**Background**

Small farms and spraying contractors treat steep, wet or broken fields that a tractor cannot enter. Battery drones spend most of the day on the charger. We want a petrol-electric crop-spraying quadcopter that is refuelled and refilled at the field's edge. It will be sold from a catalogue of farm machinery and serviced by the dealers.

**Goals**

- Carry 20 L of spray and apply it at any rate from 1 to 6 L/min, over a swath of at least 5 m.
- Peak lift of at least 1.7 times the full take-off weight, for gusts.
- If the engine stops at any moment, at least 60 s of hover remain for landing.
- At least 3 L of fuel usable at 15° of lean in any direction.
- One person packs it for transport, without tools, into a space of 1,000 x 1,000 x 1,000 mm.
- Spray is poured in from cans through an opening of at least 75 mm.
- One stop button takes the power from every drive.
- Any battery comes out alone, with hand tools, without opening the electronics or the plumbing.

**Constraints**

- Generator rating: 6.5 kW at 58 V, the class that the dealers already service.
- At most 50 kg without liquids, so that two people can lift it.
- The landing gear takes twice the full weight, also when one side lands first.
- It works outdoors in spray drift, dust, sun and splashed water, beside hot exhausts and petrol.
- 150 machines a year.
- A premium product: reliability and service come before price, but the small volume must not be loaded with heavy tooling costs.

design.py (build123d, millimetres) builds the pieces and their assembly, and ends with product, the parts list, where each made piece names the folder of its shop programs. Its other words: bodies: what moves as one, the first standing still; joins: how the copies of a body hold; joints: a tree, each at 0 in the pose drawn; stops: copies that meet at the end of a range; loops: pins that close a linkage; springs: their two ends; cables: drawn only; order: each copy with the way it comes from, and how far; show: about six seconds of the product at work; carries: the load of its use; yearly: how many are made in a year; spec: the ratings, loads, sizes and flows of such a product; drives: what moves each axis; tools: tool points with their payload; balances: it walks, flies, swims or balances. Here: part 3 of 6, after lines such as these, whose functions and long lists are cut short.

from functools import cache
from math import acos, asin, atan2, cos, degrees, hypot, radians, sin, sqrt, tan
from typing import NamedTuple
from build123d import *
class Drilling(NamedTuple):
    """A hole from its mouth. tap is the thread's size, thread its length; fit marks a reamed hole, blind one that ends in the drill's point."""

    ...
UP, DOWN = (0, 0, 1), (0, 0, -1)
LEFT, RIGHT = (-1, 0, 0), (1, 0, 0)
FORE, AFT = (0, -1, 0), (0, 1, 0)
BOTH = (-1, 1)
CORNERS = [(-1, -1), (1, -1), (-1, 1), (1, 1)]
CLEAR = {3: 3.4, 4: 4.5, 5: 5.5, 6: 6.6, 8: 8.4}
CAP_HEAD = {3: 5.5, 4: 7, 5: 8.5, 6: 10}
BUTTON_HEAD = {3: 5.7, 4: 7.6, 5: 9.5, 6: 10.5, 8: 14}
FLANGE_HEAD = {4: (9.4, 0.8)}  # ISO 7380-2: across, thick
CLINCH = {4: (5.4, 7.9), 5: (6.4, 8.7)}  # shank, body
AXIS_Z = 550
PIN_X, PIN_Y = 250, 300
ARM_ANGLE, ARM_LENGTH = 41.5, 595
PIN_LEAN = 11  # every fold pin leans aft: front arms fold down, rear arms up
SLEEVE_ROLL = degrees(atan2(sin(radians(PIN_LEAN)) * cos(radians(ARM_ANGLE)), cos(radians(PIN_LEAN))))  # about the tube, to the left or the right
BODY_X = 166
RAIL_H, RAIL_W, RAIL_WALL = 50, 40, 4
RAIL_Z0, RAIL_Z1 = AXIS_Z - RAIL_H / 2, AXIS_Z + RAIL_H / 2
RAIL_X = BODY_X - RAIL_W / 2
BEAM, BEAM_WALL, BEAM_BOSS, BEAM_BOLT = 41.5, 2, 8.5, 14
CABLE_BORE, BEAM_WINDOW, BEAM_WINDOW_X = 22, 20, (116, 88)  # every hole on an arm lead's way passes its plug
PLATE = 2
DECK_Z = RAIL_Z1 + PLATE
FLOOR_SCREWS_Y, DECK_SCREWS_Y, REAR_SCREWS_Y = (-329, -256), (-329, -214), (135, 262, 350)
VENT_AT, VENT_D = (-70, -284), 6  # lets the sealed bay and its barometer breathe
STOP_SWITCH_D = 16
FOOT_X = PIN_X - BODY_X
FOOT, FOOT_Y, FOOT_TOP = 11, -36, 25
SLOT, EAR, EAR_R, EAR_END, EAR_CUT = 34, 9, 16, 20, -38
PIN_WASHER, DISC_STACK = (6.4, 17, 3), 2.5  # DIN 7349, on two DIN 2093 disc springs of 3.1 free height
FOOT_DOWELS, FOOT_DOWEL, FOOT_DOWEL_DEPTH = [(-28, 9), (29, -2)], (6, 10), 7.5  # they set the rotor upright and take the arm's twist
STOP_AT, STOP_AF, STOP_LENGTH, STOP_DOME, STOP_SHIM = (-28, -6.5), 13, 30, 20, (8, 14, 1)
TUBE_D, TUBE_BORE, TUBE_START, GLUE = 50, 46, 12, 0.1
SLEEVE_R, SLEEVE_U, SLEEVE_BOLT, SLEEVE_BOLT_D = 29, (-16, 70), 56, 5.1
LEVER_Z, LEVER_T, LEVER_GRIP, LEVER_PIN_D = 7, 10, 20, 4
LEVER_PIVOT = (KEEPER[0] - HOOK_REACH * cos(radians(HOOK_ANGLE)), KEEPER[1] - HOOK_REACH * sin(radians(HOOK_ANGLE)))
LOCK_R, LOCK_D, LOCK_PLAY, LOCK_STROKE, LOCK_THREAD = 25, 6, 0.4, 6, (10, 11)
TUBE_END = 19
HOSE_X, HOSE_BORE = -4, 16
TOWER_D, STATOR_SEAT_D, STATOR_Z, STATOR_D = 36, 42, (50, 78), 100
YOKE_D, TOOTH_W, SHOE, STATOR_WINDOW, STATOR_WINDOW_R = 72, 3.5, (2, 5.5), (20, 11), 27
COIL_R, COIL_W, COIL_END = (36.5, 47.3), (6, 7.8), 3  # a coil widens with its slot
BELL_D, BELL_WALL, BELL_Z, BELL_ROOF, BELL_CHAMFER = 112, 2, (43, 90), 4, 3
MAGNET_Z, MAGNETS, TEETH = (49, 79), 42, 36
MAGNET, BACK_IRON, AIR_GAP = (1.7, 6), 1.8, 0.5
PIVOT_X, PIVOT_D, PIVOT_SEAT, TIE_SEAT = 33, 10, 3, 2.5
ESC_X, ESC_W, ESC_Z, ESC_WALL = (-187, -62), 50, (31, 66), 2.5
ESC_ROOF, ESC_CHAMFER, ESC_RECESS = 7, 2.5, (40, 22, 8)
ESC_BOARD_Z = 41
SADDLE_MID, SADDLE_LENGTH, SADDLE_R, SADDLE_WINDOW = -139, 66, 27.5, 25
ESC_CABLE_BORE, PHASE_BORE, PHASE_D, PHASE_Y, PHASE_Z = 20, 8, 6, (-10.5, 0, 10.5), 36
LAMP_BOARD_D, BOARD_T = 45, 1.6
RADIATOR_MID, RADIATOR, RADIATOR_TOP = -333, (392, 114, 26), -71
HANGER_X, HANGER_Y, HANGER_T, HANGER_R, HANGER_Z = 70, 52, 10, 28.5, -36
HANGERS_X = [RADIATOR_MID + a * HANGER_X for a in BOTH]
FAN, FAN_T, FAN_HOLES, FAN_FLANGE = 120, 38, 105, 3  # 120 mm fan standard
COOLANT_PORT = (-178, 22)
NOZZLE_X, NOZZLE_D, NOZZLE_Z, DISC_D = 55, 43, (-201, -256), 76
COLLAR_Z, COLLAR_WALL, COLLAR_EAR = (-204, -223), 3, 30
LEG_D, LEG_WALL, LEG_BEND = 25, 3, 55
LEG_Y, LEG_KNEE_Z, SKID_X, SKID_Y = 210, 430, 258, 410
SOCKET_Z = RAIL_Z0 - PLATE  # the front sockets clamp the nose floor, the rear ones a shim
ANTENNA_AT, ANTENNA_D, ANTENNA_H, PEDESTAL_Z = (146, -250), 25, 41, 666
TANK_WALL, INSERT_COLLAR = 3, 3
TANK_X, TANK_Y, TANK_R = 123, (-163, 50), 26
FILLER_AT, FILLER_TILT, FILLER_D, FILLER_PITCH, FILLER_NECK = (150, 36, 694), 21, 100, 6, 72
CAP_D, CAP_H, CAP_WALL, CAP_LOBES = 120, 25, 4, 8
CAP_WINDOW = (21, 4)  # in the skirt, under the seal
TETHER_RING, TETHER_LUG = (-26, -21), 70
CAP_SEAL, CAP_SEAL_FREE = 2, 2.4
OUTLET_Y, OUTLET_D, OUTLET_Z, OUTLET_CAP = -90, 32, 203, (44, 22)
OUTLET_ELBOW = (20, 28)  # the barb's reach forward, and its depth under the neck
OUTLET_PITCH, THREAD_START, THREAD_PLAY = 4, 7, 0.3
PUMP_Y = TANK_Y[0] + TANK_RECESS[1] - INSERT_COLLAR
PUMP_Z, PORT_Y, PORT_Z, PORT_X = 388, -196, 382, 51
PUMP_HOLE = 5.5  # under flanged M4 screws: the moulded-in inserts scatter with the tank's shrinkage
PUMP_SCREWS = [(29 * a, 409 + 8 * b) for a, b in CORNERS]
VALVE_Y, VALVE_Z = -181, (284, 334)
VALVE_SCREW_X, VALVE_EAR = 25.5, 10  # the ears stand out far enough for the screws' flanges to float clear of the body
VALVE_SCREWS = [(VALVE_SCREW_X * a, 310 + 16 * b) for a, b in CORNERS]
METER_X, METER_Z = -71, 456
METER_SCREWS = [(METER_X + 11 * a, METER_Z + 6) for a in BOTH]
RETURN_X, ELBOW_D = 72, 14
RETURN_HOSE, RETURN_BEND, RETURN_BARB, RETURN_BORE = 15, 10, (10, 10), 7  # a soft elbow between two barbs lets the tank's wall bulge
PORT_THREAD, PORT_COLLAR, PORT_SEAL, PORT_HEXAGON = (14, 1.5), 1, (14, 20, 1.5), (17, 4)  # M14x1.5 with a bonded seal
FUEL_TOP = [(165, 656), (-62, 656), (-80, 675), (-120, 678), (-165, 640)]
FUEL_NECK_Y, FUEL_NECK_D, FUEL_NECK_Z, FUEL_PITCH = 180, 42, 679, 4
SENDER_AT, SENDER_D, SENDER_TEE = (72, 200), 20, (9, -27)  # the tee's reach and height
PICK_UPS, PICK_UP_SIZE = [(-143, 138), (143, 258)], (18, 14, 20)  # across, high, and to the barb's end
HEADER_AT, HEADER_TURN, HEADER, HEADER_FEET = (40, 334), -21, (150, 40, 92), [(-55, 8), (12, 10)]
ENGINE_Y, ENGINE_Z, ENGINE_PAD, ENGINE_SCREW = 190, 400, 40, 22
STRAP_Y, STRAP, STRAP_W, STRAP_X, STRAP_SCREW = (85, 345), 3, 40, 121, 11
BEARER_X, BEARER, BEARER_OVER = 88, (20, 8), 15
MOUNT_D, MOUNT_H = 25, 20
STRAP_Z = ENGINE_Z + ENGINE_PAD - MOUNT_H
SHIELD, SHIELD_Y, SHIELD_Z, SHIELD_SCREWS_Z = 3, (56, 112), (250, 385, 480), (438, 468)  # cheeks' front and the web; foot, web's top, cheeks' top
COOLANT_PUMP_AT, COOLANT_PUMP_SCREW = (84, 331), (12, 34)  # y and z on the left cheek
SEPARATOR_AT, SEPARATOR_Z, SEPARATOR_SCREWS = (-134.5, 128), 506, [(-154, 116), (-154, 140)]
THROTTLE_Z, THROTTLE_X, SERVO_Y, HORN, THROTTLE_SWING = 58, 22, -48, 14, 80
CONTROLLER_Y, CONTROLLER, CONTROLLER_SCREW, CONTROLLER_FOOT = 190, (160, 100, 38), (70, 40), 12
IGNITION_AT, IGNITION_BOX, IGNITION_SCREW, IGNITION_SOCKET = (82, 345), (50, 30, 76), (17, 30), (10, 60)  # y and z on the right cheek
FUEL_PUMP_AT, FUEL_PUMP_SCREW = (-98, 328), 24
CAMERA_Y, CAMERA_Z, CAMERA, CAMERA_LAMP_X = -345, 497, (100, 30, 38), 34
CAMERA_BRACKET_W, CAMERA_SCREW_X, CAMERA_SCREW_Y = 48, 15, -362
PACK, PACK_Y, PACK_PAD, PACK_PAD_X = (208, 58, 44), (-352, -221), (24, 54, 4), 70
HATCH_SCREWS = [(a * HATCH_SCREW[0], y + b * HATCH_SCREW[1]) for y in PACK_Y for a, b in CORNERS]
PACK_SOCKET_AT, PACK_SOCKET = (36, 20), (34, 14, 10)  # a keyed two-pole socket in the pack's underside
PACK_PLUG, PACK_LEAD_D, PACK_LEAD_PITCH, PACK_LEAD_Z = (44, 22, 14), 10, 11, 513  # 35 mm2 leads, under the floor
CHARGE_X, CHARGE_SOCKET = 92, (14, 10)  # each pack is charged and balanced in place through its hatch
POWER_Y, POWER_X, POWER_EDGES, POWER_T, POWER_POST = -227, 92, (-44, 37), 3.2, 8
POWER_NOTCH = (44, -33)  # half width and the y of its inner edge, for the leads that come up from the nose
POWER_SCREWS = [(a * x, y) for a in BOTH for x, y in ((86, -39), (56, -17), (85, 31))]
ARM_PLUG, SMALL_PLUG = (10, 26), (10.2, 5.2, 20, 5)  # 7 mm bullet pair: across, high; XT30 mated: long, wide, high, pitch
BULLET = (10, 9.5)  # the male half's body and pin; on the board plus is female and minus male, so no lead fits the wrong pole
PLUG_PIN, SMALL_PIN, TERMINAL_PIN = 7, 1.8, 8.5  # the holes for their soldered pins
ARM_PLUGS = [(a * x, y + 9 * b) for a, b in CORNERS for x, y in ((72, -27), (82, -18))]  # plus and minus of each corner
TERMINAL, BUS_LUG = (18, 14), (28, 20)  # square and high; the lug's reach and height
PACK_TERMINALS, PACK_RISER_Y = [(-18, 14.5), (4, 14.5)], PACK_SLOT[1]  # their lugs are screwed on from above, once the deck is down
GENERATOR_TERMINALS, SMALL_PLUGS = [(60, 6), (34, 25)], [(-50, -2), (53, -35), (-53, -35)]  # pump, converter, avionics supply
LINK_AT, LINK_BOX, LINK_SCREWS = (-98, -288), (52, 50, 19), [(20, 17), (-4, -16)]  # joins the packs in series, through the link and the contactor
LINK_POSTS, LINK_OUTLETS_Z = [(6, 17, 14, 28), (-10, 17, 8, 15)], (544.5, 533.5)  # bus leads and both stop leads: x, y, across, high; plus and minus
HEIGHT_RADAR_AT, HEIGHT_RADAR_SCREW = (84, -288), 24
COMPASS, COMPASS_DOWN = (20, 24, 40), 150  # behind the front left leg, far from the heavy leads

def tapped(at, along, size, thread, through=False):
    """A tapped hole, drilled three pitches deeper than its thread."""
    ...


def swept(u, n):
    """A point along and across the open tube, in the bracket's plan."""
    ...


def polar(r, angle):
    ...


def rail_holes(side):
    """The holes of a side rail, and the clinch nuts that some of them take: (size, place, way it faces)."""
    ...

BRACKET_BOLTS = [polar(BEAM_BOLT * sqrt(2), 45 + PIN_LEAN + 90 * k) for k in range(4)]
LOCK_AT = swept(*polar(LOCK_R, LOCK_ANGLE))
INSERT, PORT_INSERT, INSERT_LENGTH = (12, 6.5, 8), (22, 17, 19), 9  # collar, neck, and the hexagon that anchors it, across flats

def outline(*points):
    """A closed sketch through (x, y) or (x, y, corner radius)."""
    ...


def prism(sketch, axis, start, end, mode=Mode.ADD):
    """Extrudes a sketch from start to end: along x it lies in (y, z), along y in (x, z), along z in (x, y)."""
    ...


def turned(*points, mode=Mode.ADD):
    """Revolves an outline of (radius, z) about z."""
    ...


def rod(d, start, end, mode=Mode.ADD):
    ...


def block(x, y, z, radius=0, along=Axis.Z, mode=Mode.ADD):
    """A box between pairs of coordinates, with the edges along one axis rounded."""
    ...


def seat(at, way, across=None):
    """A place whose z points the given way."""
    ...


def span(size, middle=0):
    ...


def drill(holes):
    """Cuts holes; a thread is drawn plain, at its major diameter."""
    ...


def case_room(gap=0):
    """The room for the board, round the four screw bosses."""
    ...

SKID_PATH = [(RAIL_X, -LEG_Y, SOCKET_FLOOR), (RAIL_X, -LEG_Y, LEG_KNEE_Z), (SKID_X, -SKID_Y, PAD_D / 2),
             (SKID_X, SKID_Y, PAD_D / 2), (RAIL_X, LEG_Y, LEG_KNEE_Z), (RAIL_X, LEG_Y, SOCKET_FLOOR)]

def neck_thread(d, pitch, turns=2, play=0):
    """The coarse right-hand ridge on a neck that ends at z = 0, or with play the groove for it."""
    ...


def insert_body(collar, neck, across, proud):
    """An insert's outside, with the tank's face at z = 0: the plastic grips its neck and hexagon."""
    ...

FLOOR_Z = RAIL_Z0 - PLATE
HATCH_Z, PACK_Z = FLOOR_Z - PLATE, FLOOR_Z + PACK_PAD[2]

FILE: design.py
def make_power_board():
    front, rear = POWER_EDGES
    with BuildPart() as board:
        with BuildSketch():
            wide, deep = POWER_NOTCH
            notch = [(-wide, front), (-wide, deep), (wide, deep), (wide, front)]
            add(outline(*[(x, y, 3) for x, y in ((-POWER_X, front), *notch, (POWER_X, front), (POWER_X, rear), (-POWER_X, rear))]))
            with Locations(POWER_SCREWS):
                Circle(1.6, mode=Mode.SUBTRACT)
            with Locations(ARM_PLUGS):
                Circle(PLUG_PIN / 2, mode=Mode.SUBTRACT)
            with Locations(SMALL_PLUGS), GridLocations(SMALL_PLUG[3], 0, 2, 1):
                Circle(SMALL_PIN / 2, mode=Mode.SUBTRACT)
            with Locations(GENERATOR_TERMINALS, PACK_TERMINALS):
                Circle(TERMINAL_PIN / 2, mode=Mode.SUBTRACT)
        extrude(amount=POWER_T)
    return board.part


# Standard parts

def hexagon(across, low, high, mode=Mode.ADD):
    with BuildSketch() as section:
        RegularPolygon(across / 2, 6, major_radius=False)
    prism(section.sketch, "z", low, high, mode)


@cache
def cap_screw(d, length):
    head, tip = CAP_HEAD[d] / 2, 0.1 * d
    with BuildPart() as screw:
        turned((0, -length), (d / 2 - tip, -length), (d / 2, tip - length), (d / 2, 0), (head, 0), (head, d - tip), (head - tip, d), (0, d))
        hexagon(max(d - 1, 2.5), 0.45 * d, d, Mode.SUBTRACT)
    return screw.part


@cache
def button_screw(d, length):
    head, tip, high = BUTTON_HEAD[d] / 2, 0.1 * d, 0.55 * d
    with BuildPart() as screw:
        turned((0, -length), (d / 2 - tip, -length), (d / 2, tip - length), (d / 2, 0), (head, 0), (head, 0.15 * high), (0.85 * head, 0.6 * high), (0.5 * head, high), (0, high))
        hexagon({3: 2, 4: 2.5, 5: 3, 6: 4, 8: 5}[d], 0.35 * high, high, Mode.SUBTRACT)
    return screw.part


@cache
def flange_screw(d, length):
    across, thick = FLANGE_HEAD[d]
    with BuildPart() as screw:
        add(button_screw(d, length))
        turned((d / 2, 0), (across / 2, 0), (across / 2, thick, thick / 2), (d / 2, thick))
    return screw.part


@cache
def set_screw(d, length):
    with BuildPart() as screw:
        turned((0, -length), (0.4 * d, -length), (d / 2, 0.1 * d - length), (d / 2, 0), (0, 0))
        hexagon(d / 2, -0.6 * d, 0, Mode.SUBTRACT)
    return screw.part


@cache
def ring(bore, outside, length):
    with BuildPart() as part:
        Cylinder(outside / 2, length, align=(Align.CENTER, Align.CENTER, Align.MIN))
        Hole(bore / 2)
    return part.part


@cache
def nut(d, across, high, overall=0):
    with BuildPart() as part:
        hexagon(across, 0, high)
        if overall:
            turned((0, high), (0.47 * across, high), (0.4 * across, overall), (0, overall))
        Hole(d / 2)
    return part.part


@cache
def clinch_nut(d):
    shank, body = CLINCH[d]
    with BuildPart() as part:
        turned((d / 2, -0.9), (shank / 2, -0.9), (shank / 2, 0), (body / 2, 0), (body / 2, 2), (d / 2, 2))
    return part.part


@cache
def dowel(d, length):
    with BuildPart() as part:
        Cylinder(d / 2, length, align=(Align.CENTER, Align.CENTER, Align.MIN))
        chamfer(part.edges().filter_by(GeomType.CIRCLE), 0.1 * d)
    return part.part


@cache
def grommet(bore, hole, length, lip):
    """A flanged liner for a cable hole, a little tight in it."""
    r = hole / 2 + 0.02
    with BuildPart() as part:
        turned((bore / 2, -length), (r - 0.4, -length), (r, 0.8 - length), (r, 0), (hole / 2 + lip, 0), (hole / 2 + lip, 1), (bore / 2, 1, 0.5))
    return part.part


@cache
def edging(length, width):
    """Rubber edge trim, laid round a slot in a plate."""
    with BuildPart() as trim:
        with BuildSketch():
            SlotOverall(length, width)
        extrude(amount=PLATE)
        with BuildSketch(Plane.XY.offset(PLATE)):
            SlotOverall(length + 2, width + 2)
        extrude(amount=0.8)
        with BuildSketch():
            SlotOverall(length - 2, width - 2)
        extrude(amount=2 * PLATE, mode=Mode.SUBTRACT)
    return trim.part


def cable_entry(slot, leads):
    """A rubber plate in a slot of the deck, whose membranes close round the leads."""
    x, y, *size = slot
    with BuildPart() as entry:
        block(span(size[0], x), span(size[1], y), (0, PLATE), 4)
        block(span(size[0] + 4, x), span(size[1] + 4, y), (PLATE, PLATE + 2), 6)
        for *at, d in leads:
            if abs(at[0] - x) < size[0] / 2:
                rod(d, (*at, 0), (*at, PLATE + 2), Mode.SUBTRACT)
    return entry.part


def make_vent_patch():
    with BuildPart() as patch:
        rod(VENT_D + 7, (0, 0, 0), (0, 0, 0.4))
    return patch.part


def make_disc_springs():
    with BuildPart() as discs:
        turned((5.1, 0), (6, 0), (10, 0.15), (10, DISC_STACK - 0.15), (6, DISC_STACK), (5.1, DISC_STACK))
    return discs.part


def cap_seal(neck_d, bore):
    """A cap's flat seal, drawn at its free thickness."""
    return ring(bore, neck_d + 2 * THREAD_PLAY, CAP_SEAL_FREE)


# Bought units, drawn to their outside and their fixings

def make_fold_stop():
    with BuildPart() as stop:
        hexagon(STOP_AF, 0, STOP_LENGTH)
        with Locations((0, 0, STOP_LENGTH - STOP_DOME)):
            Sphere(STOP_DOME, rotation=(0, 90, 0), mode=Mode.INTERSECT)
        hexagon(STOP_AF, 0, STOP_LENGTH - STOP_DOME)
        rod(8, (0, 0, 0), (0, 0, -10))
    return stop.part


LOCK_BODY, LOCK_KNOB = (12, 8), (18, 10)  # across and high


def make_lock_body():
    d, length = LOCK_THREAD
    with BuildPart() as body:
        hexagon(LOCK_BODY[0], 0, LOCK_BODY[1])
        rod(d, (0, 0, 0), (0, 0, -length))
        turned((0, -length), (LOCK_D / 2, -length), (LOCK_D / 2, LOCK_STROKE), (2, LOCK_STROKE), (2, LOCK_BODY[1]), (0, LOCK_BODY[1]), mode=Mode.SUBTRACT)
    return body.part


def make_lock_pin():
    r, knob, tip, neck = LOCK_D / 2 - 0.02, LOCK_KNOB[0] / 2, -LOCK_THREAD[1] - LOCK_STROKE, LOCK_BODY[1]
    with BuildPart() as pin:
        turned((0, tip), (r - 0.5, tip), (r, tip + 0.5), (r, 0), (1.95, 0), (1.95, neck), (5, neck), (5, neck + 3), (knob, neck + 6), (knob, neck + LOCK_KNOB[1], 2), (0, neck + LOCK_KNOB[1]))
    return pin.part


def arm_tube(side, end):
    with BuildPart() as tube:
        rod(TUBE_D, (TUBE_START - ARM_LENGTH, 0, 0), (TUBE_END, 0, 0))
        chamfer(tube.edges().filter_by(GeomType.CIRCLE), 0.5)
        rod(TUBE_BORE, (-ARM_LENGTH, 0, 0), (TUBE_END, 0, 0), Mode.SUBTRACT)
        rod(ESC_CABLE_BORE, (SADDLE_MID, 0, 0), (SADDLE_MID, 0, TUBE_D), Mode.SUBTRACT)
        rod(HOSE_BORE, (HOSE_X, 0, 0), (HOSE_X, 0, -TUBE_D), Mode.SUBTRACT)
        rod(SLEEVE_BOLT_D, *[(SLEEVE_BOLT - ARM_LENGTH, *polar(a * TUBE_D, 90 - side * SLEEVE_ROLL)) for a in BOTH], Mode.SUBTRACT)
        for x in (0, *HANGERS_X * (end < 0)):  # these place and clock the motor mount and the front hangers
            rod(4.2, (x, 0, 0), (x, TUBE_D, 0), Mode.SUBTRACT)
    return tube.part


def make_stator():
    stack, shoe_r = STATOR_Z[1] - STATOR_Z[0], STATOR_D / 2 - 1.2
    coil = outline((COIL_R[0], -COIL_W[0] / 2), (COIL_R[1], -COIL_W[1] / 2), (COIL_R[1], COIL_W[1] / 2), (COIL_R[0], COIL_W[0] / 2))
    with BuildPart() as stator:
        with BuildSketch(Plane.XY.offset(STATOR_Z[0])):
            Circle(YOKE_D / 2)
            with PolarLocations(STATOR_WINDOW_R, 6):
                SlotOverall(*STATOR_WINDOW, rotation=90, mode=Mode.SUBTRACT)
            with PolarLocations(shoe_r, TEETH):
                Rectangle(*SHOE)
            with PolarLocations((YOKE_D / 2 + shoe_r) / 2, TEETH):
                Rectangle(shoe_r - YOKE_D / 2 + 1, TOOTH_W)
            Circle(TOWER_D / 2, mode=Mode.SUBTRACT)
        extrude(amount=stack)
        with BuildSketch(Plane.XY.offset(STATOR_Z[0] - COIL_END)):
            with PolarLocations(0, TEETH):
                add(coil)
        extrude(amount=stack + 2 * COIL_END)
    return stator.part


def make_magnet_ring():
    outside = BELL_D / 2 - BELL_WALL - 0.025
    with BuildPart() as rotor:
        with BuildSketch(Plane.XY.offset(MAGNET_Z[0])):
            Circle(outside)
            Circle(outside - BACK_IRON, mode=Mode.SUBTRACT)
            with PolarLocations(STATOR_D / 2 + AIR_GAP + MAGNET[0] / 2, MAGNETS):
                Rectangle(*MAGNET)
        extrude(amount=MAGNET_Z[1] - MAGNET_Z[0])
    return rotor.part


PHASE_SOCKET_X = (ESC_X[1] - 18, ESC_X[1] - 6)


def make_motor_controller():
    top, roof = ESC_BOARD_Z + BOARD_T, ESC_Z[1] - ESC_ROOF
    with BuildPart() as board:
        prism(case_room(0.5), "z", ESC_BOARD_Z, top)
        block((-125, -70), span(28), (top + 4, roof))  # heat spreader on the transistors
        with Locations((-97, 0, top + 2)), GridLocations(9, 15, 6, 2):
            Box(7, 10, 4)
        for y in (-7, 7):
            rod(13, (-172, y, top + 6.4), (-140, y, top + 6.4))  # bus capacitors
        block(PHASE_SOCKET_X, span(32), (PHASE_Z - 4.5, ESC_BOARD_Z), 2)
        for y in PHASE_Y:
            rod(PHASE_D, (PHASE_SOCKET_X[0] + 2, y, PHASE_Z), (PHASE_SOCKET_X[1], y, PHASE_Z), Mode.SUBTRACT)  # for the phase leads' bullet plugs
    return board.part


RADIATOR_THREADS = [
    *[tapped((a * HANGER_X, b * HANGER_Y, 0), DOWN, 4, 8) for a, b in CORNERS],
    *[tapped((a * FAN_HOLES / 2, b * FAN_HOLES / 2, -RADIATOR[2]), UP, 4, 9) for a, b in CORNERS],
]
COOLANT_Z = -RADIATOR[2] - 17


def make_radiator():
    length, width, deep = RADIATOR
    with BuildPart() as radiator:
        block(span(length), span(width), (-deep, 0))
        for z in ((-3, 0), (-deep, 3 - deep)):
            block(span(length - 50), span(width - 20), z, mode=Mode.SUBTRACT)
        with Locations((0, 0, -deep / 2)), GridLocations(19, 13.2, 18, 7):
            Box(17, 10.6, deep, mode=Mode.SUBTRACT)  # air ways between the tubes
        for a in BOTH:
            x, y = COOLANT_PORT[0], a * COOLANT_PORT[1]
            rod(17, (x, y, -deep), (x, y, COOLANT_Z - 8))
            rod(12, (x, y, COOLANT_Z), (x - 16, y, COOLANT_Z))
            rod(8, (x, y, 0), (x, y, 3))  # bleed screw over each port
        drill(RADIATOR_THREADS)
    return radiator.part


def ear_clamp(bore):
    with BuildPart() as clamp:
        add(ring(bore, 16.5, 6))
        block((7.6, 11), span(5), (0, 6), 1)  # ear
    return clamp.part


def make_hose_clamp():  # the hose under it is not drawn
    return ear_clamp(12)


def make_fan_frame():
    with BuildPart() as frame:
        for z in ((-FAN_FLANGE, 0), (-FAN_T, FAN_FLANGE - FAN_T)):
            block(span(FAN), span(FAN), z, 5)
        rod(FAN - 1, (0, 0, 0), (0, 0, -FAN_T))
        rod(FAN - 4, (0, 0, 0), (0, 0, -FAN_T), Mode.SUBTRACT)
        rod(44, (0, 0, -FAN_T), (0, 0, FAN_FLANGE - FAN_T))
        with Locations((0, 0, FAN_FLANGE / 2 - FAN_T)), PolarLocations(0, 2, 0, 180):
            Box(FAN - 3, 5, FAN_FLANGE)
        rod(36, (0, 0, -FAN_T), (0, 0, -10))  # motor
        with GridLocations(FAN_HOLES, FAN_HOLES, 2, 2):
            Hole(CLEAR[4] / 2)
        with Locations((0, 0, -FAN_T)), GridLocations(FAN_HOLES, FAN_HOLES, 2, 2):
            Cylinder(CAP_HEAD[4] / 2 + 0.5, 2 * FAN_FLANGE, mode=Mode.SUBTRACT)  # the screws' heads pass the outer flange
    return frame.part


def make_fan_impeller():
    with BuildPart() as impeller:
        rod(44, (0, 0, -4), (0, 0, -33))
        with Locations((0, 0, -18)), PolarLocations(38, 7):
            Box(34, 28, 1.6, rotation=(40, 0, 0))
        rod(36.1, (0, 0, -9.95), (0, 0, -34), Mode.SUBTRACT)
    return impeller.part


ISOLATOR_H = HANGER_Z - RADIATOR_TOP
ISOLATOR_THREADS = [tapped((0, 0, ISOLATOR_H), DOWN, 4, 7.5)]


def make_wire_isolator():
    loop = 12.5
    with BuildPart() as isolator:
        rod(4, (0, 0, 0), (0, 0, -6))
        rod(9, (0, 0, 0), (0, 0, 4))
        rod(9, (0, 0, 2 * loop - 1), (0, 0, ISOLATOR_H))
        wire = Solid.make_torus(loop, 1.1, major_angle=150)
        with Locations((0, 0, loop + 1.5)), PolarLocations(0, 4, 45):
            add(Rot(90, 0, 0) * Rot(0, 0, -75) * wire)
        drill(ISOLATOR_THREADS)
    return isolator.part


def make_nozzle_motor():
    r, (top, low) = NOZZLE_D / 2, NOZZLE_Z
    with BuildPart() as nozzle:
        turned((2.5, low), (r - 3, low), (r, low + 3), (r, top - 1), (r - 1, top), (0, top), (0, low + 15), (2.5, low + 15))
        for k in range(6):
            rod(NOZZLE_D + 2.5, (0, 0, COLLAR_Z[1] - 5 * k), (0, 0, COLLAR_Z[1] - 5 * k - 2.5))  # fins
        rod(5, (0, 0, low), (0, 0, low + 15), Mode.SUBTRACT)
        rod(DRIP_THREAD[0], (DRIP_X, 0, top), (DRIP_X, 0, top - DRIP_THREAD[2] - 2), Mode.SUBTRACT)  # inlet
    return nozzle.part


def make_spray_disc():
    low = NOZZLE_Z[1]
    with BuildPart() as disc:
        turned((0, low + 14.95), (2.47, low + 14.95), (2.47, low - 2), (8, low - 2), (10, low - 9), (DISC_D / 2, low - 7), (DISC_D / 2, low - 9), (10, low - 12), (0, low - 12))
        with Locations((0, 0, low - 6)), PolarLocations(DISC_D / 2 - 5, 18):
            Box(8, 1.5, 4)  # teeth that break the film
    return disc.part


INSERT_FLOOR = 1.5 - INSERT_LENGTH


def make_tank_insert():  # solid and blind, threaded from its face
    with BuildPart() as insert:
        add(insert_body(*INSERT, INSERT_COLLAR))
        rod(4, (0, 0, INSERT_COLLAR), (0, 0, INSERT_FLOOR), Mode.SUBTRACT)
    return insert.part


def make_return_port():
    with BuildPart() as port:
        add(insert_body(*PORT_INSERT, PORT_COLLAR))
        Hole(PORT_THREAD[0] / 2)
    return port.part


FITTING_THREAD = 10


def make_return_fitting():
    across, high = PORT_HEXAGON
    with BuildPart() as fitting:
        hexagon(across, 0, high)
        rod(PORT_THREAD[0], (0, 0, 0), (0, 0, -FITTING_THREAD))
        rod(RETURN_BARB[0], (0, 0, high), (0, 0, high + RETURN_BARB[1]))
        Hole(RETURN_BORE / 2)
    return fitting.part


# Each nozzle's valve shuts under 0.7 bar, against 0.02 bar of fall in the hose. Its orifice takes 0.26 bar at 1.5 L/min, so 5 degrees of lean shift the flow by about 1 %.
DRIP_X, DRIP_THREAD, DRIP_HEXAGON, DRIP_BARB = -6, (12, 1, 12), (13, 7), 7


def make_drip_valve():
    (d, pitch, length), (across, high) = DRIP_THREAD, DRIP_HEXAGON
    with BuildPart() as valve:
        hexagon(across, 0, high)
        rod(d, (0, 0, 0), (0, 0, -length))
        rod(7, (0, 0, high), (0, 0, high + DRIP_BARB))  # barb for 8 mm hose
    return valve.part


def cap_thread(d, pitch, deep):
    """Bores and threads a cap whose neck ends at z = 0, with room for its seal."""
    rod(d + 2 * THREAD_PLAY, (0, 0, CAP_SEAL), (0, 0, -deep), Mode.SUBTRACT)
    for turn in neck_thread(d, pitch, int((deep - THREAD_START) / pitch) + 2, THREAD_PLAY):
        add(turn, mode=Mode.SUBTRACT)


def make_filler_cap():
    top = CAP_SEAL + CAP_WALL
    r, foot = CAP_D / 2, top - CAP_H
    with BuildPart() as cap:
        turned((0, foot), (r, foot), (r, top - 4, 3), (r - 7, top - 4), (r - 8, top), (7, top), (6, top + 1.5), (0, top + 1.5))
        with Locations((0, 0, foot + 5)), PolarLocations(r + 11, CAP_LOBES, 180 / CAP_LOBES):
            Cylinder(14.5, CAP_H, align=(Align.CENTER, Align.CENTER, Align.MIN), mode=Mode.SUBTRACT)
        with BuildSketch(Plane.XY.offset(top)):  # four hollows leave a cross
            Circle(r - 14)
            Circle(14, mode=Mode.SUBTRACT)
            with PolarLocations(0, 2, 0, 180):
                Rectangle(CAP_D, 10, mode=Mode.SUBTRACT)
        extrude(amount=-1.5, mode=Mode.SUBTRACT)
        block(span(CAP_WINDOW[0]), span(CAP_D + 2), span(CAP_WINDOW[1], foot + 4), 1.5, Axis.Y, Mode.SUBTRACT)
        cap_thread(FILLER_D, FILLER_PITCH, -foot)
    return cap.part


def make_tether_ring():
    with BuildPart() as ring_:
        with BuildSketch(Plane.XY.offset(TETHER_RING[0])):
            Circle(CAP_D / 2 - 2)
            SlotCenterPoint((TETHER_LUG / 2, 0), (TETHER_LUG - 6, 0), 12)
            Circle(FILLER_D / 2 - 1.2, mode=Mode.SUBTRACT)  # drawn free: it is stretched over the neck
        extrude(amount=TETHER_RING[1] - TETHER_RING[0])
    return ring_.part


def make_outlet_cap():
    r, high = OUTLET_CAP[0] / 2, OUTLET_CAP[1]
    with BuildPart() as cap:
        reach, deep = OUTLET_ELBOW
        turned((0, deep + 7), (7.5, deep + 7, 3), (7.5, 4), (r - 2, 4), (r, 2), (r, 4 - high), (0, 4 - high))
        rod(12, (0, 0, deep), (0, reach, deep))  # swivel elbow
        rod(9, (0, 0, -high), (0, 0, deep + 4.6), Mode.SUBTRACT)
        rod(8.6, (0, 0, deep), (0, reach, deep), Mode.SUBTRACT)
        with PolarLocations(r + 1.2, 12):
            Cylinder(2, 2 * high, mode=Mode.SUBTRACT)
        cap_thread(OUTLET_D, OUTLET_PITCH, high - 4)
    return cap.part


def make_fuel_cap():
    skirt = FUEL_TOP[0][1] + 2 - FUEL_NECK_Z
    with BuildPart() as cap:
        turned((0, 5), (23, 5), (27, 2), (27.5, skirt + 4), (35.5, skirt + 2), (35.5, skirt), (0, skirt))
        with PolarLocations(32.5, 8, 22.5):
            Cylinder(7, -2 * skirt - 9, mode=Mode.SUBTRACT)
        cap_thread(FUEL_NECK_D, FUEL_PITCH, -skirt)
    return cap.part


def make_fuel_sender():
    with BuildPart() as sender:
        turned((0, 27), (19, 27, 3), (19, 0), (SENDER_D / 2, 0), (SENDER_D / 2, -TANK_WALL - 0.4), (SENDER_D / 2 + 0.4, -TANK_WALL - 0.4), (SENDER_D / 2 - 1, -9), (6, -9), (6, -66), (0, -66))
        rod(5, *[(a * SENDER_TEE[0], 0, SENDER_TEE[1]) for a in BOTH])  # tee to the pick-ups
        for a in BOTH:
            rod(5, (a * 6, 0, 12), (a * 6, 26, 12))  # feed and return
    return sender.part


def make_fuel_pick_up():
    d, high, barb = PICK_UP_SIZE
    with BuildPart() as weight:
        turned((0, 1.5), (d / 2, 1.5, 1), (d / 2, high, 4), (2.5, high), (2.5, barb), (0, barb))
        for k in range(3):
            foot = polar(d / 2 - 2.5, 120 * k)
            rod(2, (*foot, 0), (*foot, 2))  # feet keep the screen off the floor
    return weight.part


HEADER_THREADS = [tapped((*foot, 0), UP, 4, 8) for foot in HEADER_FEET]


def make_header_tank():
    with BuildPart() as tank:
        Box(*HEADER, align=(Align.CENTER, Align.CENTER, Align.MIN))
        fillet(tank.edges(), 7)
        rod(28, (40, 0, 72), (40, HEADER[1] / 2 + 12, 72))  # filler cap
        rod(8, (0, 0, 26), (-HEADER[0] / 2 - 10, 0, 26))
        drill(HEADER_THREADS)
    return tank.part


def make_spray_pump():
    with BuildPart() as pump:
        block(span(70), (PUMP_Y - 3, PUMP_Y), (395, 423), 5, Axis.Y)
        rod(44, (0, PUMP_Y, PUMP_Z + 4), (0, PUMP_Y - 30, PUMP_Z + 4))
        block(span(46), (PUMP_Y - 14, PUMP_Y - 56), span(46, PUMP_Z), 5, Axis.Y)
        block(span(38), (PUMP_Y - 50, PUMP_Y - 84), span(30, PUMP_Z + 2), 12)  # pressure switch
        for a in BOTH:
            block(span(8, 11 * a), (PUMP_Y - 76, PUMP_Y - 85), span(20, PUMP_Z), 3, Axis.Y, Mode.SUBTRACT)
            rod(19, (a * 31, PORT_Y, PORT_Z), (a * PORT_X, PORT_Y, PORT_Z))
            block(span(5, 27 * a), (PORT_Y, PORT_Y - 12), span(12, PORT_Z), 2, Axis.Y)  # the port's clip
            for x in (4, 12, 19):
                block(span(2, x * a), (PUMP_Y - 2, PUMP_Y - 15), (PUMP_Z + 4, PUMP_Z + 33))  # cooling ribs
        rod(15, (-32, PORT_Y, PORT_Z), (32, PORT_Y, PORT_Z))
        block(span(38), (VALVE_Y + 13, VALVE_Y - 24), (VALVE_Z[1] + 1, PUMP_Z - 10), 4)
        rod(RETURN_BARB[0], (PORT_X, PORT_Y, PORT_Z), (PORT_X + RETURN_BARB[1], PORT_Y, PORT_Z))
        drill([Drilling((-PORT_X, PORT_Y, PORT_Z), RIGHT, ELBOW_D, 12)])
        drill([Drilling((0, VALVE_Y, VALVE_Z[1] + 1), UP, 12, 10), *[Drilling((x, PUMP_Y, z), FORE, PUMP_HOLE, 3) for x, z in PUMP_SCREWS]])
    return pump.part


def make_spray_valve():
    with BuildPart() as valve:
        block(span(40), (PUMP_Y, VALVE_Y - 17), VALVE_Z, 4, Axis.Y)
        for x, z in VALVE_SCREWS:
            block((0, x + x / VALVE_SCREW_X * VALVE_EAR / 2), (PUMP_Y - 3, PUMP_Y), span(VALVE_EAR, z), 4.5, Axis.Y)
        rod(12, (0, VALVE_Y, VALVE_Z[0] - 16), (0, VALVE_Y, VALVE_Z[1] + 10))  # the spigot floats 1 mm each way in the pump's socket
        rod(16, (0, VALVE_Y, VALVE_Z[0] - 5), (0, VALVE_Y, VALVE_Z[0]))
        drill([Drilling((x, PUMP_Y, z), FORE, PUMP_HOLE, 3) for x, z in VALVE_SCREWS])
    return valve.part


METER_Y, METER_FOOT = TANK_Y[0] - INSERT_COLLAR, METER_Z - 20
METER_OUTLETS = [(METER_X, y, METER_Z + 8) for y in (-173, -182)]  # behind the rear pack's way out


def make_flow_meter():
    with BuildPart() as meter:
        block(span(33, METER_X), (METER_Y, PORT_Y - 12), (METER_FOOT, METER_Z - 7), 2)
        block(span(33, METER_X), (METER_Y, PORT_Y + 10), (METER_FOOT, METER_Z - 1), 2)
        for x, z in METER_SCREWS:
            block(span(11, x), (METER_Y - 3, METER_Y), (METER_Z - 4, z + 6))
        for x, y, z in METER_OUTLETS:
            rod(7, (x, y, METER_Z - 2), (x, y, z))
        drill([Drilling((METER_X, PORT_Y, METER_FOOT), UP, ELBOW_D, 10), *[Drilling((x, METER_Y, z), FORE, PUMP_HOLE, 3) for x, z in METER_SCREWS]])
    return meter.part


def elbow(d, bore, radius, *points):
    with BuildPart() as part:
        with BuildLine():
            FilletPolyline(*points, radius=radius)
        with BuildSketch(Plane(points[0], z_dir=RIGHT)):
            Circle(d / 2)
            Circle(bore / 2, mode=Mode.SUBTRACT)
        sweep()
    return part.part

def make_delivery_elbow():
    with BuildPart() as part:
        add(elbow(ELBOW_D, ELBOW_D - 4, 12, (12 - PORT_X, PORT_Y, PORT_Z), (METER_X, PORT_Y, PORT_Z), (METER_X, PORT_Y, METER_FOOT + 10)))
        for at, length in ((seat((METER_X, PORT_Y, METER_FOOT - 1), DOWN), 30), (seat((-PORT_X - 1, PORT_Y, PORT_Z), LEFT), 6)):
            add(at * ring(ELBOW_D - 2, ELBOW_D + 4, length))  # sleeve and collar
    return part.part


FITTING_Y = TANK_Y[0] - PORT_COLLAR - PORT_SEAL[2]


def make_return_elbow():  # drawn free: it is stretched over its barbs
    return elbow(RETURN_HOSE, RETURN_BARB[0] - 0.4, RETURN_BEND, (PORT_X + 0.5, PORT_Y, PORT_Z), (RETURN_X, PORT_Y, PORT_Z), (RETURN_X, FITTING_Y - PORT_HEXAGON[1] - 0.5, PORT_Z))


ENGINE_THREADS = [tapped((a * BEARER_X, b * ENGINE_SCREW, ENGINE_PAD), DOWN, 6, 14) for a, b in CORNERS]
STAGGER, MUFFLER_AT, PLUG_AT = 9, (72, -105), (109, 58)
JACKET_INLET, JACKET_OUTLET = (-138, -36, -26), (64, -40, 30)
GUARD_D, GUARD_Y, HOSE_CLIP = 152, (52, 116), (0, 85, 86)
PICK_UP, PROBE, PHASE_OUTLETS = (20, -58, 6), (66, 26, 46), [(30, 56), (40, 52), (50, 46)]


def make_engine():  # opposed twin with its generator's stator
    with BuildPart() as engine:
        rod(84, (0, -50, 0), (0, 52, 0))  # crankcase
        for a in BOTH:
            y = a * STAGGER
            rod(60, (0, y, 0), (a * 60, y, 0))
            block((a * 52, a * 100), span(68, y), span(68), 16, Axis.X)  # water jacket
            block((a * 101, a * 116), span(72, y), span(72), 20, Axis.X)  # head
            rod(60, (a * 99, y, 0), (a * 102, y, 0))
            block(span(20, a * BEARER_X), span(62), (10, ENGINE_PAD), 4)
            rod(15, (a * PLUG_AT[0], y, 20), (a * PLUG_AT[0], y, PLUG_AT[1]))  # plug cap
            block(span(34, a * MUFFLER_AT[0]), span(44, y), (-40, -20), 6)  # exhaust flange
            rod(12, (a * JACKET_OUTLET[0], JACKET_OUTLET[1], 0), (a * JACKET_OUTLET[0], *JACKET_OUTLET[1:]))
            rod(12, (a * JACKET_OUTLET[0], JACKET_OUTLET[1], 6), (a * JACKET_OUTLET[0], y, 6))
        rod(12, (-100, -20, JACKET_INLET[2]), (JACKET_INLET[0] - 6, -20, JACKET_INLET[2]))
        rod(12, (JACKET_INLET[0], -20, JACKET_INLET[2]), JACKET_INLET)
        rod(36, (0, 0, 30), (0, 0, THROTTLE_Z + 20))  # throttle body
        rod(26, (0, 0, THROTTLE_Z - 15), (0, 0, THROTTLE_Z + 20), Mode.SUBTRACT)
        rod(6, (-20, 0, THROTTLE_Z), (20, 0, THROTTLE_Z), Mode.SUBTRACT)
        rod(14, (0, 30, 35), (0, 30, 62))  # injector
        block(span(30), (SERVO_Y - 26, SERVO_Y + 8), (30, THROTTLE_Z - 10))
        rod(12, (PICK_UP[0], -45, PICK_UP[2]), PICK_UP)  # crank pick-up
        rod(10, (*PROBE[:2], 25), PROBE)  # coolant probe
        rod(GUARD_D, (0, GUARD_Y[0], 0), (0, GUARD_Y[1], 0))  # stator plate and rotor guard
        block(span(14), span(10, HOSE_CLIP[1]), (GUARD_D / 2 - 1, HOSE_CLIP[2] + 7), 3, Axis.Y)
        rod(6.2, Vector(HOSE_CLIP) - (0, 5, 0), Vector(HOSE_CLIP) + (0, 5, 0), Mode.SUBTRACT)  # clip for the fuel hose
        rod(GUARD_D - 4, (0, 60, 0), (0, GUARD_Y[1] - 2, 0), Mode.SUBTRACT)
        rod(36, (0, GUARD_Y[1] - 2, 0), (0, GUARD_Y[1], 0), Mode.SUBTRACT)
        with Locations(Plane.XZ.offset(1 - GUARD_Y[1])), PolarLocations(46, 16):
            Box(44, 6, 2, mode=Mode.SUBTRACT)  # air slots
        rod(84, (0, 60, 0), (0, 96, 0))
        with Locations(Plane.XZ.offset(-81)), PolarLocations(51, 18):
            Box(22, 11, 30)  # generator poles
        rod(20, (0, -40, 0), (0, 97, 0), Mode.SUBTRACT)
        drill(ENGINE_THREADS)
    return engine.part


def make_generator_rotor():  # on the crankshaft
    with BuildPart() as rotor:
        turned((0, -39.95), (9.97, -39.95), (9.97, 100), (30, 100), (30, 106), (63.5, 106), (63.5, 63), (70, 63), (70, 110, 3), (16, 110), (16, 118), (0, 118))
        with Locations((0, 0, 108)), PolarLocations(46, 8):
            Cylinder(10, 6, mode=Mode.SUBTRACT)
    return rotor.part


def muffler(side):
    x, z = side * MUFFLER_AT[0], MUFFLER_AT[1]
    with BuildPart() as can:
        rod(82, (x, -65, z), (x, 105, z))
        fillet(can.edges().filter_by(GeomType.CIRCLE), 14)
        rod(28, (x, side * STAGGER, -40), (x, side * STAGGER, z))
        rod(20, (x, 100, z - 10), (x, 150, z - 10))  # tailpipe, aimed aft
        rod(17, (x, 106, z - 10), (x, 150, z - 10), Mode.SUBTRACT)
    return can.part


def make_air_filter():
    low = THROTTLE_Z + 20
    with BuildPart() as part:
        turned((0, low), (34, low, 3), (34, low + 34, 8), (0, low + 34))
    return part.part


def make_throttle_servo():
    with BuildPart() as servo:
        block((-18, THROTTLE_X - 2), (SERVO_Y - 30, SERVO_Y + 10), span(20, THROTTLE_Z), 2, Axis.X)
        rod(6, (8, SERVO_Y, THROTTLE_Z), (THROTTLE_X, SERVO_Y, THROTTLE_Z), Mode.SUBTRACT)
    return servo.part


HORN_PIN = polar(HORN, 90 - THROTTLE_SWING / 2)


def throttle_crank(start, plate=0):
    """A shaft along x with an arm and a headed pin; the throttle's also has the butterfly."""
    with BuildPart() as crank:
        rod(5.94, (start, 0, 0), (THROTTLE_X + 3, 0, 0))
        with BuildSketch(Plane.YZ.offset(THROTTLE_X)):
            SlotCenterPoint((HORN_PIN[0] / 2, HORN_PIN[1] / 2), HORN_PIN, 8)
        extrude(amount=3)
        rod(2.94, (THROTTLE_X, *HORN_PIN), (THROTTLE_X + 8, *HORN_PIN))
        rod(5.5, (THROTTLE_X + 6.2, *HORN_PIN), (THROTTLE_X + 8, *HORN_PIN))
        if plate:
            Cylinder(plate / 2, 1)
    return crank.part


def make_throttle_rod():
    with BuildPart() as link:
        with BuildSketch(Plane.YZ.offset(THROTTLE_X + 3.1)):
            with Locations((HORN_PIN[0] + SERVO_Y / 2, HORN_PIN[1])):
                SlotCenterToCenter(-SERVO_Y, 7)
                with GridLocations(-SERVO_Y, 0, 2, 1):
                    Circle(1.5, mode=Mode.SUBTRACT)
        extrude(amount=3)
    return link.part


ENGINE_MOUNT_THREADS = [Drilling((0, 0, 0), UP, 6, 8.5, 6, 8.5), Drilling((0, 0, MOUNT_H), DOWN, 6, 8.5, 6, 8.5)]


def make_engine_mount():
    r = MOUNT_D / 2
    with BuildPart() as mount:
        turned((0, 0), (r, 0), (r, 2), (r - 2, MOUNT_H / 2, 12), (r, MOUNT_H - 2), (r, MOUNT_H), (0, MOUNT_H))
        drill(ENGINE_MOUNT_THREADS)
    return mount.part


CONTROLLER_THREADS = [tapped((a * CONTROLLER_SCREW[0], b * CONTROLLER_SCREW[1], 0), DOWN, 4, 8) for a, b in CORNERS]


def make_generator_controller():  # rectifier, starter and governor, on feet that keep its heat from deck and fuel
    wide, long, high = CONTROLLER
    top, low = -CONTROLLER_FOOT, -CONTROLLER_FOOT - high
    with BuildPart() as case:
        block(span(wide), span(long), (low, top), 5)
        for hole in CONTROLLER_THREADS:
            rod(10, hole.at, (*hole.at[:2], top))
        with Locations((0, 0, low + 10)), GridLocations(9, 0, 16, 1):
            Box(6, long, 16, mode=Mode.SUBTRACT)  # air ways
        for a in BOTH:  # fans that blow along them, their impellers not drawn
            block(span(high, a * 36), (long / 2, long / 2 + 20), (low, top), 3, Axis.Y)
            rod(high - 3, (a * 36, long / 2, low + high / 2), (a * 36, long / 2 + 20, low + high / 2), Mode.SUBTRACT)
        drill(CONTROLLER_THREADS)
    return case.part


COOLANT_PUMP_THREADS = [tapped((a * COOLANT_PUMP_SCREW[0], 0, a * COOLANT_PUMP_SCREW[1]), AFT, 4, 7) for a in BOTH]
PUMP_INLET, PUMP_OUTLET = (10, 16, 66), (30, 14, 43)


def make_coolant_pump():
    with BuildPart() as pump:
        block(span(34), (0, 12), span(80), 4, Axis.Y)
        add(Pos(0, 25, 0) * Solid.revolve(Plane.XZ * outline((0, -48), (21, -48, 14), (21, 30), (23, 30), (23, 50, 4), (0, 50)).face(), 360, Axis.Z))
        rod(12, (*PUMP_INLET[:2], 48), PUMP_INLET)
        rod(12, (0, *PUMP_OUTLET[1:]), PUMP_OUTLET)
        drill(COOLANT_PUMP_THREADS)
    return pump.part


SEPARATOR_PORTS = [(0, -25, 0), (25, 0, 0), (0, 0, -30), (15, 20, 7)]  # from the left and the right radiator, to the pump, to the header tank


def make_air_separator():  # at the circuit's highest point
    top = RAIL_Z0 - SEPARATOR_Z
    screws = [(x - SEPARATOR_AT[0], y - SEPARATOR_AT[1], top) for x, y in SEPARATOR_SCREWS]
    with BuildPart() as pot:
        turned((0, -18), (13, -18, 4), (13, top), (0, top))
        block((-26, 8), span(38), (top - 4, top), 5)
        for port, d in zip(SEPARATOR_PORTS, (12, 12, 12, 8)):
            rod(d, (0, 0, max(port[2], 0)), port)
        drill([Drilling(at, DOWN, CLEAR[4], 4) for at in screws])
    return pot.part


IGNITION_THREADS = [tapped((a * IGNITION_SCREW[0], 0, -a * IGNITION_SCREW[1]), AFT, 4, 7) for a in BOTH]


def make_ignition_unit():
    with BuildPart() as unit:
        block(span(IGNITION_BOX[0]), (0, IGNITION_BOX[1]), span(IGNITION_BOX[2]), 3, Axis.Y)
        block(span(IGNITION_SOCKET[0]), (-SHIELD, 0), span(IGNITION_SOCKET[1]), 4.9, Axis.Y)
        drill(IGNITION_THREADS)
    return unit.part


FUEL_PUMP_THREADS = [tapped((a * FUEL_PUMP_SCREW, 0, 0), UP, 4, 7) for a in BOTH]


def make_fuel_pump():  # with its filter
    with BuildPart() as pump:
        block(span(60), span(22), (0, 14), 3)
        rod(28, (-34, 0, 24), (20, 0, 24))
        rod(22, (20, 0, 24), (44, 0, 24))
        rod(5, (-42, 0, 24), (52, 0, 24))
        drill(FUEL_PUMP_THREADS)
    return pump.part


CAMERA_THREADS = [tapped((a * CAMERA_SCREW_X, 0, 0), FORE, 4, 8) for a in BOTH]
CAMERA_LAMP = (20, 3)


def make_camera():
    wide, deep, high = CAMERA
    with BuildPart() as camera:
        with BuildSketch(Plane.XZ):
            RectangleRounded(wide, high, 17)
        extrude(amount=deep)
        fillet(camera.edges().group_by(Axis.Y)[0], 4)
        rod(18, (0, -deep, 0), (0, -deep - 5, 0))
        rod(10, (0, -deep - 3, 0), (0, -deep - 5, 0), Mode.SUBTRACT)
        for a in BOTH:
            rod(CAMERA_LAMP[0], (a * CAMERA_LAMP_X, -deep, 0), (a * CAMERA_LAMP_X, CAMERA_LAMP[1] - deep, 0), Mode.SUBTRACT)
        drill(CAMERA_THREADS)
    return camera.part


def make_camera_lamp():
    with BuildPart() as lamp:
        turned((0, 0), (CAMERA_LAMP[0] / 2, 0), (CAMERA_LAMP[0] / 2, CAMERA_LAMP[1] + 1.5, 1.4), (0, CAMERA_LAMP[1] + 1.5))
    return lamp.part


def make_antenna():
    with BuildPart() as antenna:
        turned((0, -9), (4, -9), (4, 0), (ANTENNA_D / 2, 0), (ANTENNA_D / 2, ANTENNA_H, 1.5), (0, ANTENNA_H))
    return antenna.part


def make_stop_switch():
    with BuildPart() as switch:
        turned((0, -22), (6.5, -22), (6.5, -12), (STOP_SWITCH_D / 2, -12), (STOP_SWITCH_D / 2, 0), (10, 0), (10, 2), (7, 2), (7, 4), (11, 4), (11, 9, 3), (0, 9))
    return switch.part


HEIGHT_RADAR_THREADS = [tapped((a * HEIGHT_RADAR_SCREW, 0, 0), DOWN, 4, 8) for a in BOTH]


def make_height_radar():
    with BuildPart() as radar:
        block(span(60), span(48), (-16, 0), 6)
        chamfer(radar.edges().group_by(Axis.Z)[0], 3)
        drill(HEIGHT_RADAR_THREADS)
    return radar.part


def keyed(long, wide):
    """The section of a two-pole plug that goes in one way only."""
    key = wide / 3
    return outline((long / 2, -wide / 2), (long / 2, wide / 2), (key - long / 2, wide / 2), (-long / 2, wide / 2 - key), (-long / 2, key - wide / 2), (key - long / 2, -wide / 2))


def plug(long, wide, high, pitch):
    """A keyed socket with its plug in it."""
    with BuildPart() as pair:
        prism(keyed(long, wide), "z", 0, high - 4)
        with Locations((0, 0, high - 2)), GridLocations(pitch, 0, 2, 1):
            Cylinder(0.4 * pitch, 4)
    return pair.part


def make_male_bullet():
    r, (body, pin) = ARM_PLUG[0] / 2, BULLET
    with BuildPart() as half:
        turned((0, 0), (r, 0), (r, body), (PLUG_PIN / 2, body), (PLUG_PIN / 2, body + pin, 1), (0, body + pin))
    return half.part


def make_female_bullet():
    r, high = ARM_PLUG[0] / 2, ARM_PLUG[1] - BULLET[0]
    floor = high - BULLET[1] - 0.5
    with BuildPart() as half:
        turned((0, 0), (r, 0), (r, high), (PLUG_PIN / 2 + 0.5, high), (PLUG_PIN / 2, high - 0.5), (PLUG_PIN / 2, floor), (0, floor))
    return half.part


TERMINAL_THREAD, LUG_T = Drilling((0, 0, TERMINAL[1]), DOWN, 8, 12, 8, 12), 3


def make_bus_terminal():
    side, top = TERMINAL
    with BuildPart() as part:
        block(span(side), span(side), (0, top), 1)
        drill([TERMINAL_THREAD])
    return part.part


def make_bus_lug():
    (side, top), (reach, high) = TERMINAL, BUS_LUG
    with BuildPart() as part:
        block((-8, side / 2 + 3), span(16), (top, top + LUG_T), 3)
        Hole(CLEAR[8] / 2)
        rod(13, (side / 2 + 0.5, 0, high), (reach, 0, high))
    return part.part


PLUG_Y = PACK_PLUG[1] / 2 - 8  # the plug's grip lies behind its nose, clear of the camera


def pack_plug(way):
    """A right-angle plug whose leads leave the given way, from the middle of the socket's mouth."""
    (long, wide, high), z = PACK_PLUG, PACK_LEAD_Z - PACK_Z
    with BuildPart() as part:
        prism(keyed(*PACK_SOCKET[:2]), "z", z, PACK_SOCKET[2])
        block(span(long), span(wide, PLUG_Y), span(high, z), 3)
        for end in plug_ends(way):
            rod(PACK_LEAD_PITCH - 0.2, end, end - Vector(way) * 8)
    return part.part


def plug_ends(way):
    """Where a pack plug's two leads leave it."""
    way, across = Vector(way), Vector(way).cross(Vector(UP))
    reach = abs(way.X) * PACK_PLUG[0] / 2 + abs(way.Y) * PACK_PLUG[1] / 2 + 2
    return [Vector(0, PLUG_Y, PACK_LEAD_Z - PACK_Z) + way * reach + across * (a * PACK_LEAD_PITCH / 2) for a in BOTH]


def make_charge_cap():  # drawn free: the socket squeezes its 2 mm wall by 15 %
    r, low = CHARGE_SOCKET[0] / 2, HATCH_Z - PACK_Z
    with BuildPart() as cap:
        turned((0, low - 2), (r + 2, low - 2), (r + 2, low), (r + 0.3, low), (r + 0.3, 4), (r - 0.7, 5), (r - 1.7, 5), (r - 1.7, low), (0, low))
        block((0, r + 8), span(8), (low - 2, low - 0.5), 2)  # pull tab
    return cap.part


def make_compass():
    wide, out, long = COMPASS
    with BuildPart() as case:
        block((8, out), span(wide), span(long), 3, Axis.X)
        Cylinder(LEG_D / 2 + GLUE, long, mode=Mode.SUBTRACT)
    return case.part


LINK_THREADS = [tapped((*at, 0), DOWN, 4, 8) for at in LINK_SCREWS]
LINK_MOUTH = (36, 15, (-17, -2))  # wide, deep, and its bottom and top
LINK_ENDS = [[Vector(LINK_BOX[0] / 2 + 2, 7 + a * PACK_LEAD_PITCH / 2, PACK_LEAD_Z - FLOOR_Z) for a in BOTH],
             [Vector(-a * PACK_LEAD_PITCH / 2, LINK_BOX[1] / 2 + 2, PACK_LEAD_Z - FLOOR_Z) for a in BOTH]]  # of the leads to the front and the rear pack


def make_link_socket():
    (long, wide, high), (mouth, deep, z) = LINK_BOX, LINK_MOUTH
    with BuildPart() as socket:
        block(span(long), span(wide), (-high, 0), 4)
        for x, y, d, top in LINK_POSTS:
            rod(d, (x, y, 0), (x, y, top))  # insulated outlets
        for ends, way in zip(LINK_ENDS, (RIGHT, AFT)):
            for end in ends:
                rod(PACK_LEAD_PITCH - 0.2, end, end - Vector(way) * 4)
        block((-long / 2, deep - long / 2), span(mouth), z, mode=Mode.SUBTRACT)
        drill(LINK_THREADS)
    return socket.part


def make_link_plug():  # pulled to the left by hand
    face, (mouth, deep, (low, top)) = -LINK_BOX[0] / 2, LINK_MOUTH
    with BuildPart() as part:
        block((face, face + deep), span(mouth), (low, top))
        block((face - 27, face), span(mouth + 6), (low - 1, top), 5)
        with Locations((face - 15, 0, 0)), GridLocations(0, 58, 1, 2):
            Cylinder(11, 50, mode=Mode.SUBTRACT)  # finger grips
    return part.part


PACK_THREADS = [tapped((a * PACK_PAD_X, 0, 0), UP, 4, 8) for a in BOTH]


def make_buffer_pack():
    with BuildPart() as pack:
        add(module(*PACK))
        drill(PACK_THREADS)
        prism(Pos(PACK_SOCKET_AT) * keyed(*PACK_SOCKET[:2]), "z", 0, PACK_SOCKET[2], Mode.SUBTRACT)
        drill([Drilling((CHARGE_X, 0, 0), UP, *CHARGE_SOCKET)])
    return pack.part


SOCKET_DEPTH = 3


@cache
def module(length, width, high, sockets=0):
    """A cased unit with keyed sockets in both ends."""
    with BuildPart() as case:
        block(span(length), span(width), (0, high), 3)
        chamfer(case.edges().group_by(Axis.Z)[-1], 1)
        if sockets:
            with Locations((0, 0, high / 2)), GridLocations(length, 10, 2, sockets):
                Box(2 * SOCKET_DEPTH, 8, 6, mode=Mode.SUBTRACT)
    return case.part


# Where the copies stand

def way_of(place, axis=UP):
    return (place * Pos(axis)).position - place.position


class Corner:
    """The frames of one corner: bracket, root sleeve, latch lever and arm end."""

    def __init__(self, side, end):
        self.side, self.end = side, end
        self.name = f"{'front' if end < 0 else 'rear'} {'left' if side < 0 else 'right'}"
        self.pin = Vector(side * PIN_X, end * PIN_Y, AXIS_Z)
        self.lean = Vector(0, *polar(end, 90 - PIN_LEAN))
        self.bracket = seat(self.pin, self.lean, RIGHT)
        self.level = seat(self.pin, (0, 0, end), RIGHT)
        self.out = Vector(side * cos(radians(ARM_ANGLE)), end * sin(radians(ARM_ANGLE)), 0)
        self.arm = seat(self.pin + self.out * ARM_LENGTH, UP, self.out)
        self.sleeve = seat(self.pin, self.lean - self.out * self.lean.dot(self.out), self.out)
        self.along, self.across = self.at(*swept(1, 0)) - self.pin, self.at(*swept(0, 1)) - self.pin
        self.lever = seat(self.at(*swept(*LEVER_PIVOT), LEVER_Z), self.lean * side, self.along)
        self.rotor = self.arm * Rot(0, 0, 90)
        self.blades = [self.rotor * Rot(0, 0, turn) * Pos(PIVOT_X, 0, 0) for turn in (0, 180)]
        self.clockwise = side != end

    def at(self, x, y, z=0):
        """A point of the bracket's frame, mirrored on the left."""
        return (self.bracket * Pos(self.side * x, y, z)).position

    def on_arm(self, x, y, z):
        return (self.arm * Pos(x, y, z)).position


ARMS = [Corner(*corner) for corner in CORNERS]
FRONT_ARMS, REAR_ARMS = ARMS[:2], ARMS[2:]
TUBES = [f"{c.name.capitalize()} tube" for c in ARMS]
HERE, FLIP = Location(), Rot(180, 0, 0)
RAIL_NUTS = [nut_ for side in BOTH for nut_ in rail_holes(side)[1]]
ENGINE = Pos(0, ENGINE_Y, ENGINE_Z)
HEADER_PLACE = Pos(*HEADER_AT, DECK_Z) * Rot(0, 0, HEADER_TURN)
CLIPS = [Pos(a * RAIL_X, y, DECK_Z) * Rot(0, 0, 90 - 90 * a) for a in BOTH for y in DECK_SCREWS_Y]
RADIATORS = [c.arm * Pos(RADIATOR_MID, 0, RADIATOR_TOP) for c in FRONT_ARMS]
LOCKS = [seat(c.at(*LOCK_AT, -SLOT - EAR), -c.lean) for c in ARMS]
SKIDS = [Rot(0, 0, 180), HERE]
LEGS = [Pos(a * RAIL_X, b * LEG_Y, SOCKET_Z) for a, b in CORNERS]
POSTS = [Pos(x, POWER_Y + y, RAIL_Z1) for x, y in POWER_SCREWS]
ON_BOARD = Pos(0, POWER_Y, RAIL_Z1 + POWER_POST + POWER_T)
MOUNTS = [Pos(a * BEARER_X, y, STRAP_Z) for y in STRAP_Y for a in BOTH]
COOLANT_PUMP = Pos(-STRAP_X - SHIELD, *COOLANT_PUMP_AT) * Rot(0, 0, 90)
IGNITION = Pos(STRAP_X, *IGNITION_AT) * Rot(0, 0, 90)
CHEEK_SCREWS = [(a, z) for a in BOTH for z in SHIELD_SCREWS_Z]
CAMERA_PLACE = Pos(0, CAMERA_Y, CAMERA_Z)
SWITCH = seat((-BODY_X, 0, AXIS_Z), LEFT)
USED_WINDOWS = [
    *[(a * BEAM_WINDOW_X[0], b * PIN_Y, -b) for a, b in CORNERS],
    *[(a * BEAM_WINDOW_X[1], PIN_Y, -1) for a in BOTH],
]
LINK, SEAL_SEAT = Pos(*LINK_AT, FLOOR_Z), Pos(0, 0, CAP_SEAL - CAP_SEAL_FREE)
PACKS = [Pos(0, y, PACK_Z) for y in PACK_Y]
LUGS = [ON_BOARD * Pos(at) * Rot(0, 0, turn) for points, turn in ((GENERATOR_TERMINALS, 0), (PACK_TERMINALS, -90)) for at in points]
POLES = [[ON_BOARD * Pos(at) for at in ARM_PLUGS[k::2]] for k in (0, 1)]  # plus and minus
KNEE, TOE = (Vector(-x, y, z) for x, y, z in SKID_PATH[1:3])
LEG_WAY = (KNEE - TOE).normalized()
COMPASS_PLACE = seat(KNEE - LEG_WAY * COMPASS_DOWN, LEG_WAY, Vector(AFT) - LEG_WAY * LEG_WAY.Y)


def screws_into(place, holes, grip):
    """The places of screws that go through the grip into a unit's tapped holes."""
    return [place * seat(Vector(hole.at) - Vector(hole.along) * grip, -Vector(hole.along)) for hole in holes]


PLACES = {
    "Left rail": [HERE],
    "Right rail": [HERE],
    "Small rail nut": [seat(at, way) for size, at, way in RAIL_NUTS if size == 4],
    "Large rail nut": [seat(at, way) for size, at, way in RAIL_NUTS if size == 5],
    "Stop switch": [SWITCH],
    "Switch nut": [SWITCH * FLIP * Pos(0, 0, RAIL_WALL)],
    "Cross beam": [Pos(0, end * PIN_Y, AXIS_Z) for end in BOTH],
    "Beam bush": [seat((x, y + way * BEAM / 2, AXIS_Z), (0, way, 0)) for x, y, way in USED_WINDOWS],
    "Nose floor": [Pos(0, 0, FLOOR_Z)],
    "Nose bumper": [Pos(0, 0, RAIL_Z0)],
    "Floor screw": [Pos(a * RAIL_X, y, FLOOR_Z) * FLIP for a in BOTH for y in FLOOR_SCREWS_Y],
    "Floor nut": [Pos(*at, RAIL_Z0) for at in HATCH_SCREWS],
    "Left bracket": [c.bracket for c in ARMS if c.side < 0],
    "Right bracket": [c.bracket for c in ARMS if c.side > 0],
    "Foot dowel": [seat(c.at(FOOT_DOWEL[1] - RAIL_WALL - FOOT_X, y, z), (-c.side, 0, 0)) for c in ARMS for y, z in FOOT_DOWELS],
    "Bracket bolt": [seat(c.at(FOOT - FOOT_X, y, z), (c.side, 0, 0)) for c in ARMS for y, z in BRACKET_BOLTS],
    "Cable bush": [seat(c.at(FOOT - FOOT_X, 0, 0), (c.side, 0, 0)) for c in ARMS],
    "Stop shim": [seat(c.at(FOOT - FOOT_X, *STOP_AT), (c.side, 0, 0)) for c in ARMS],
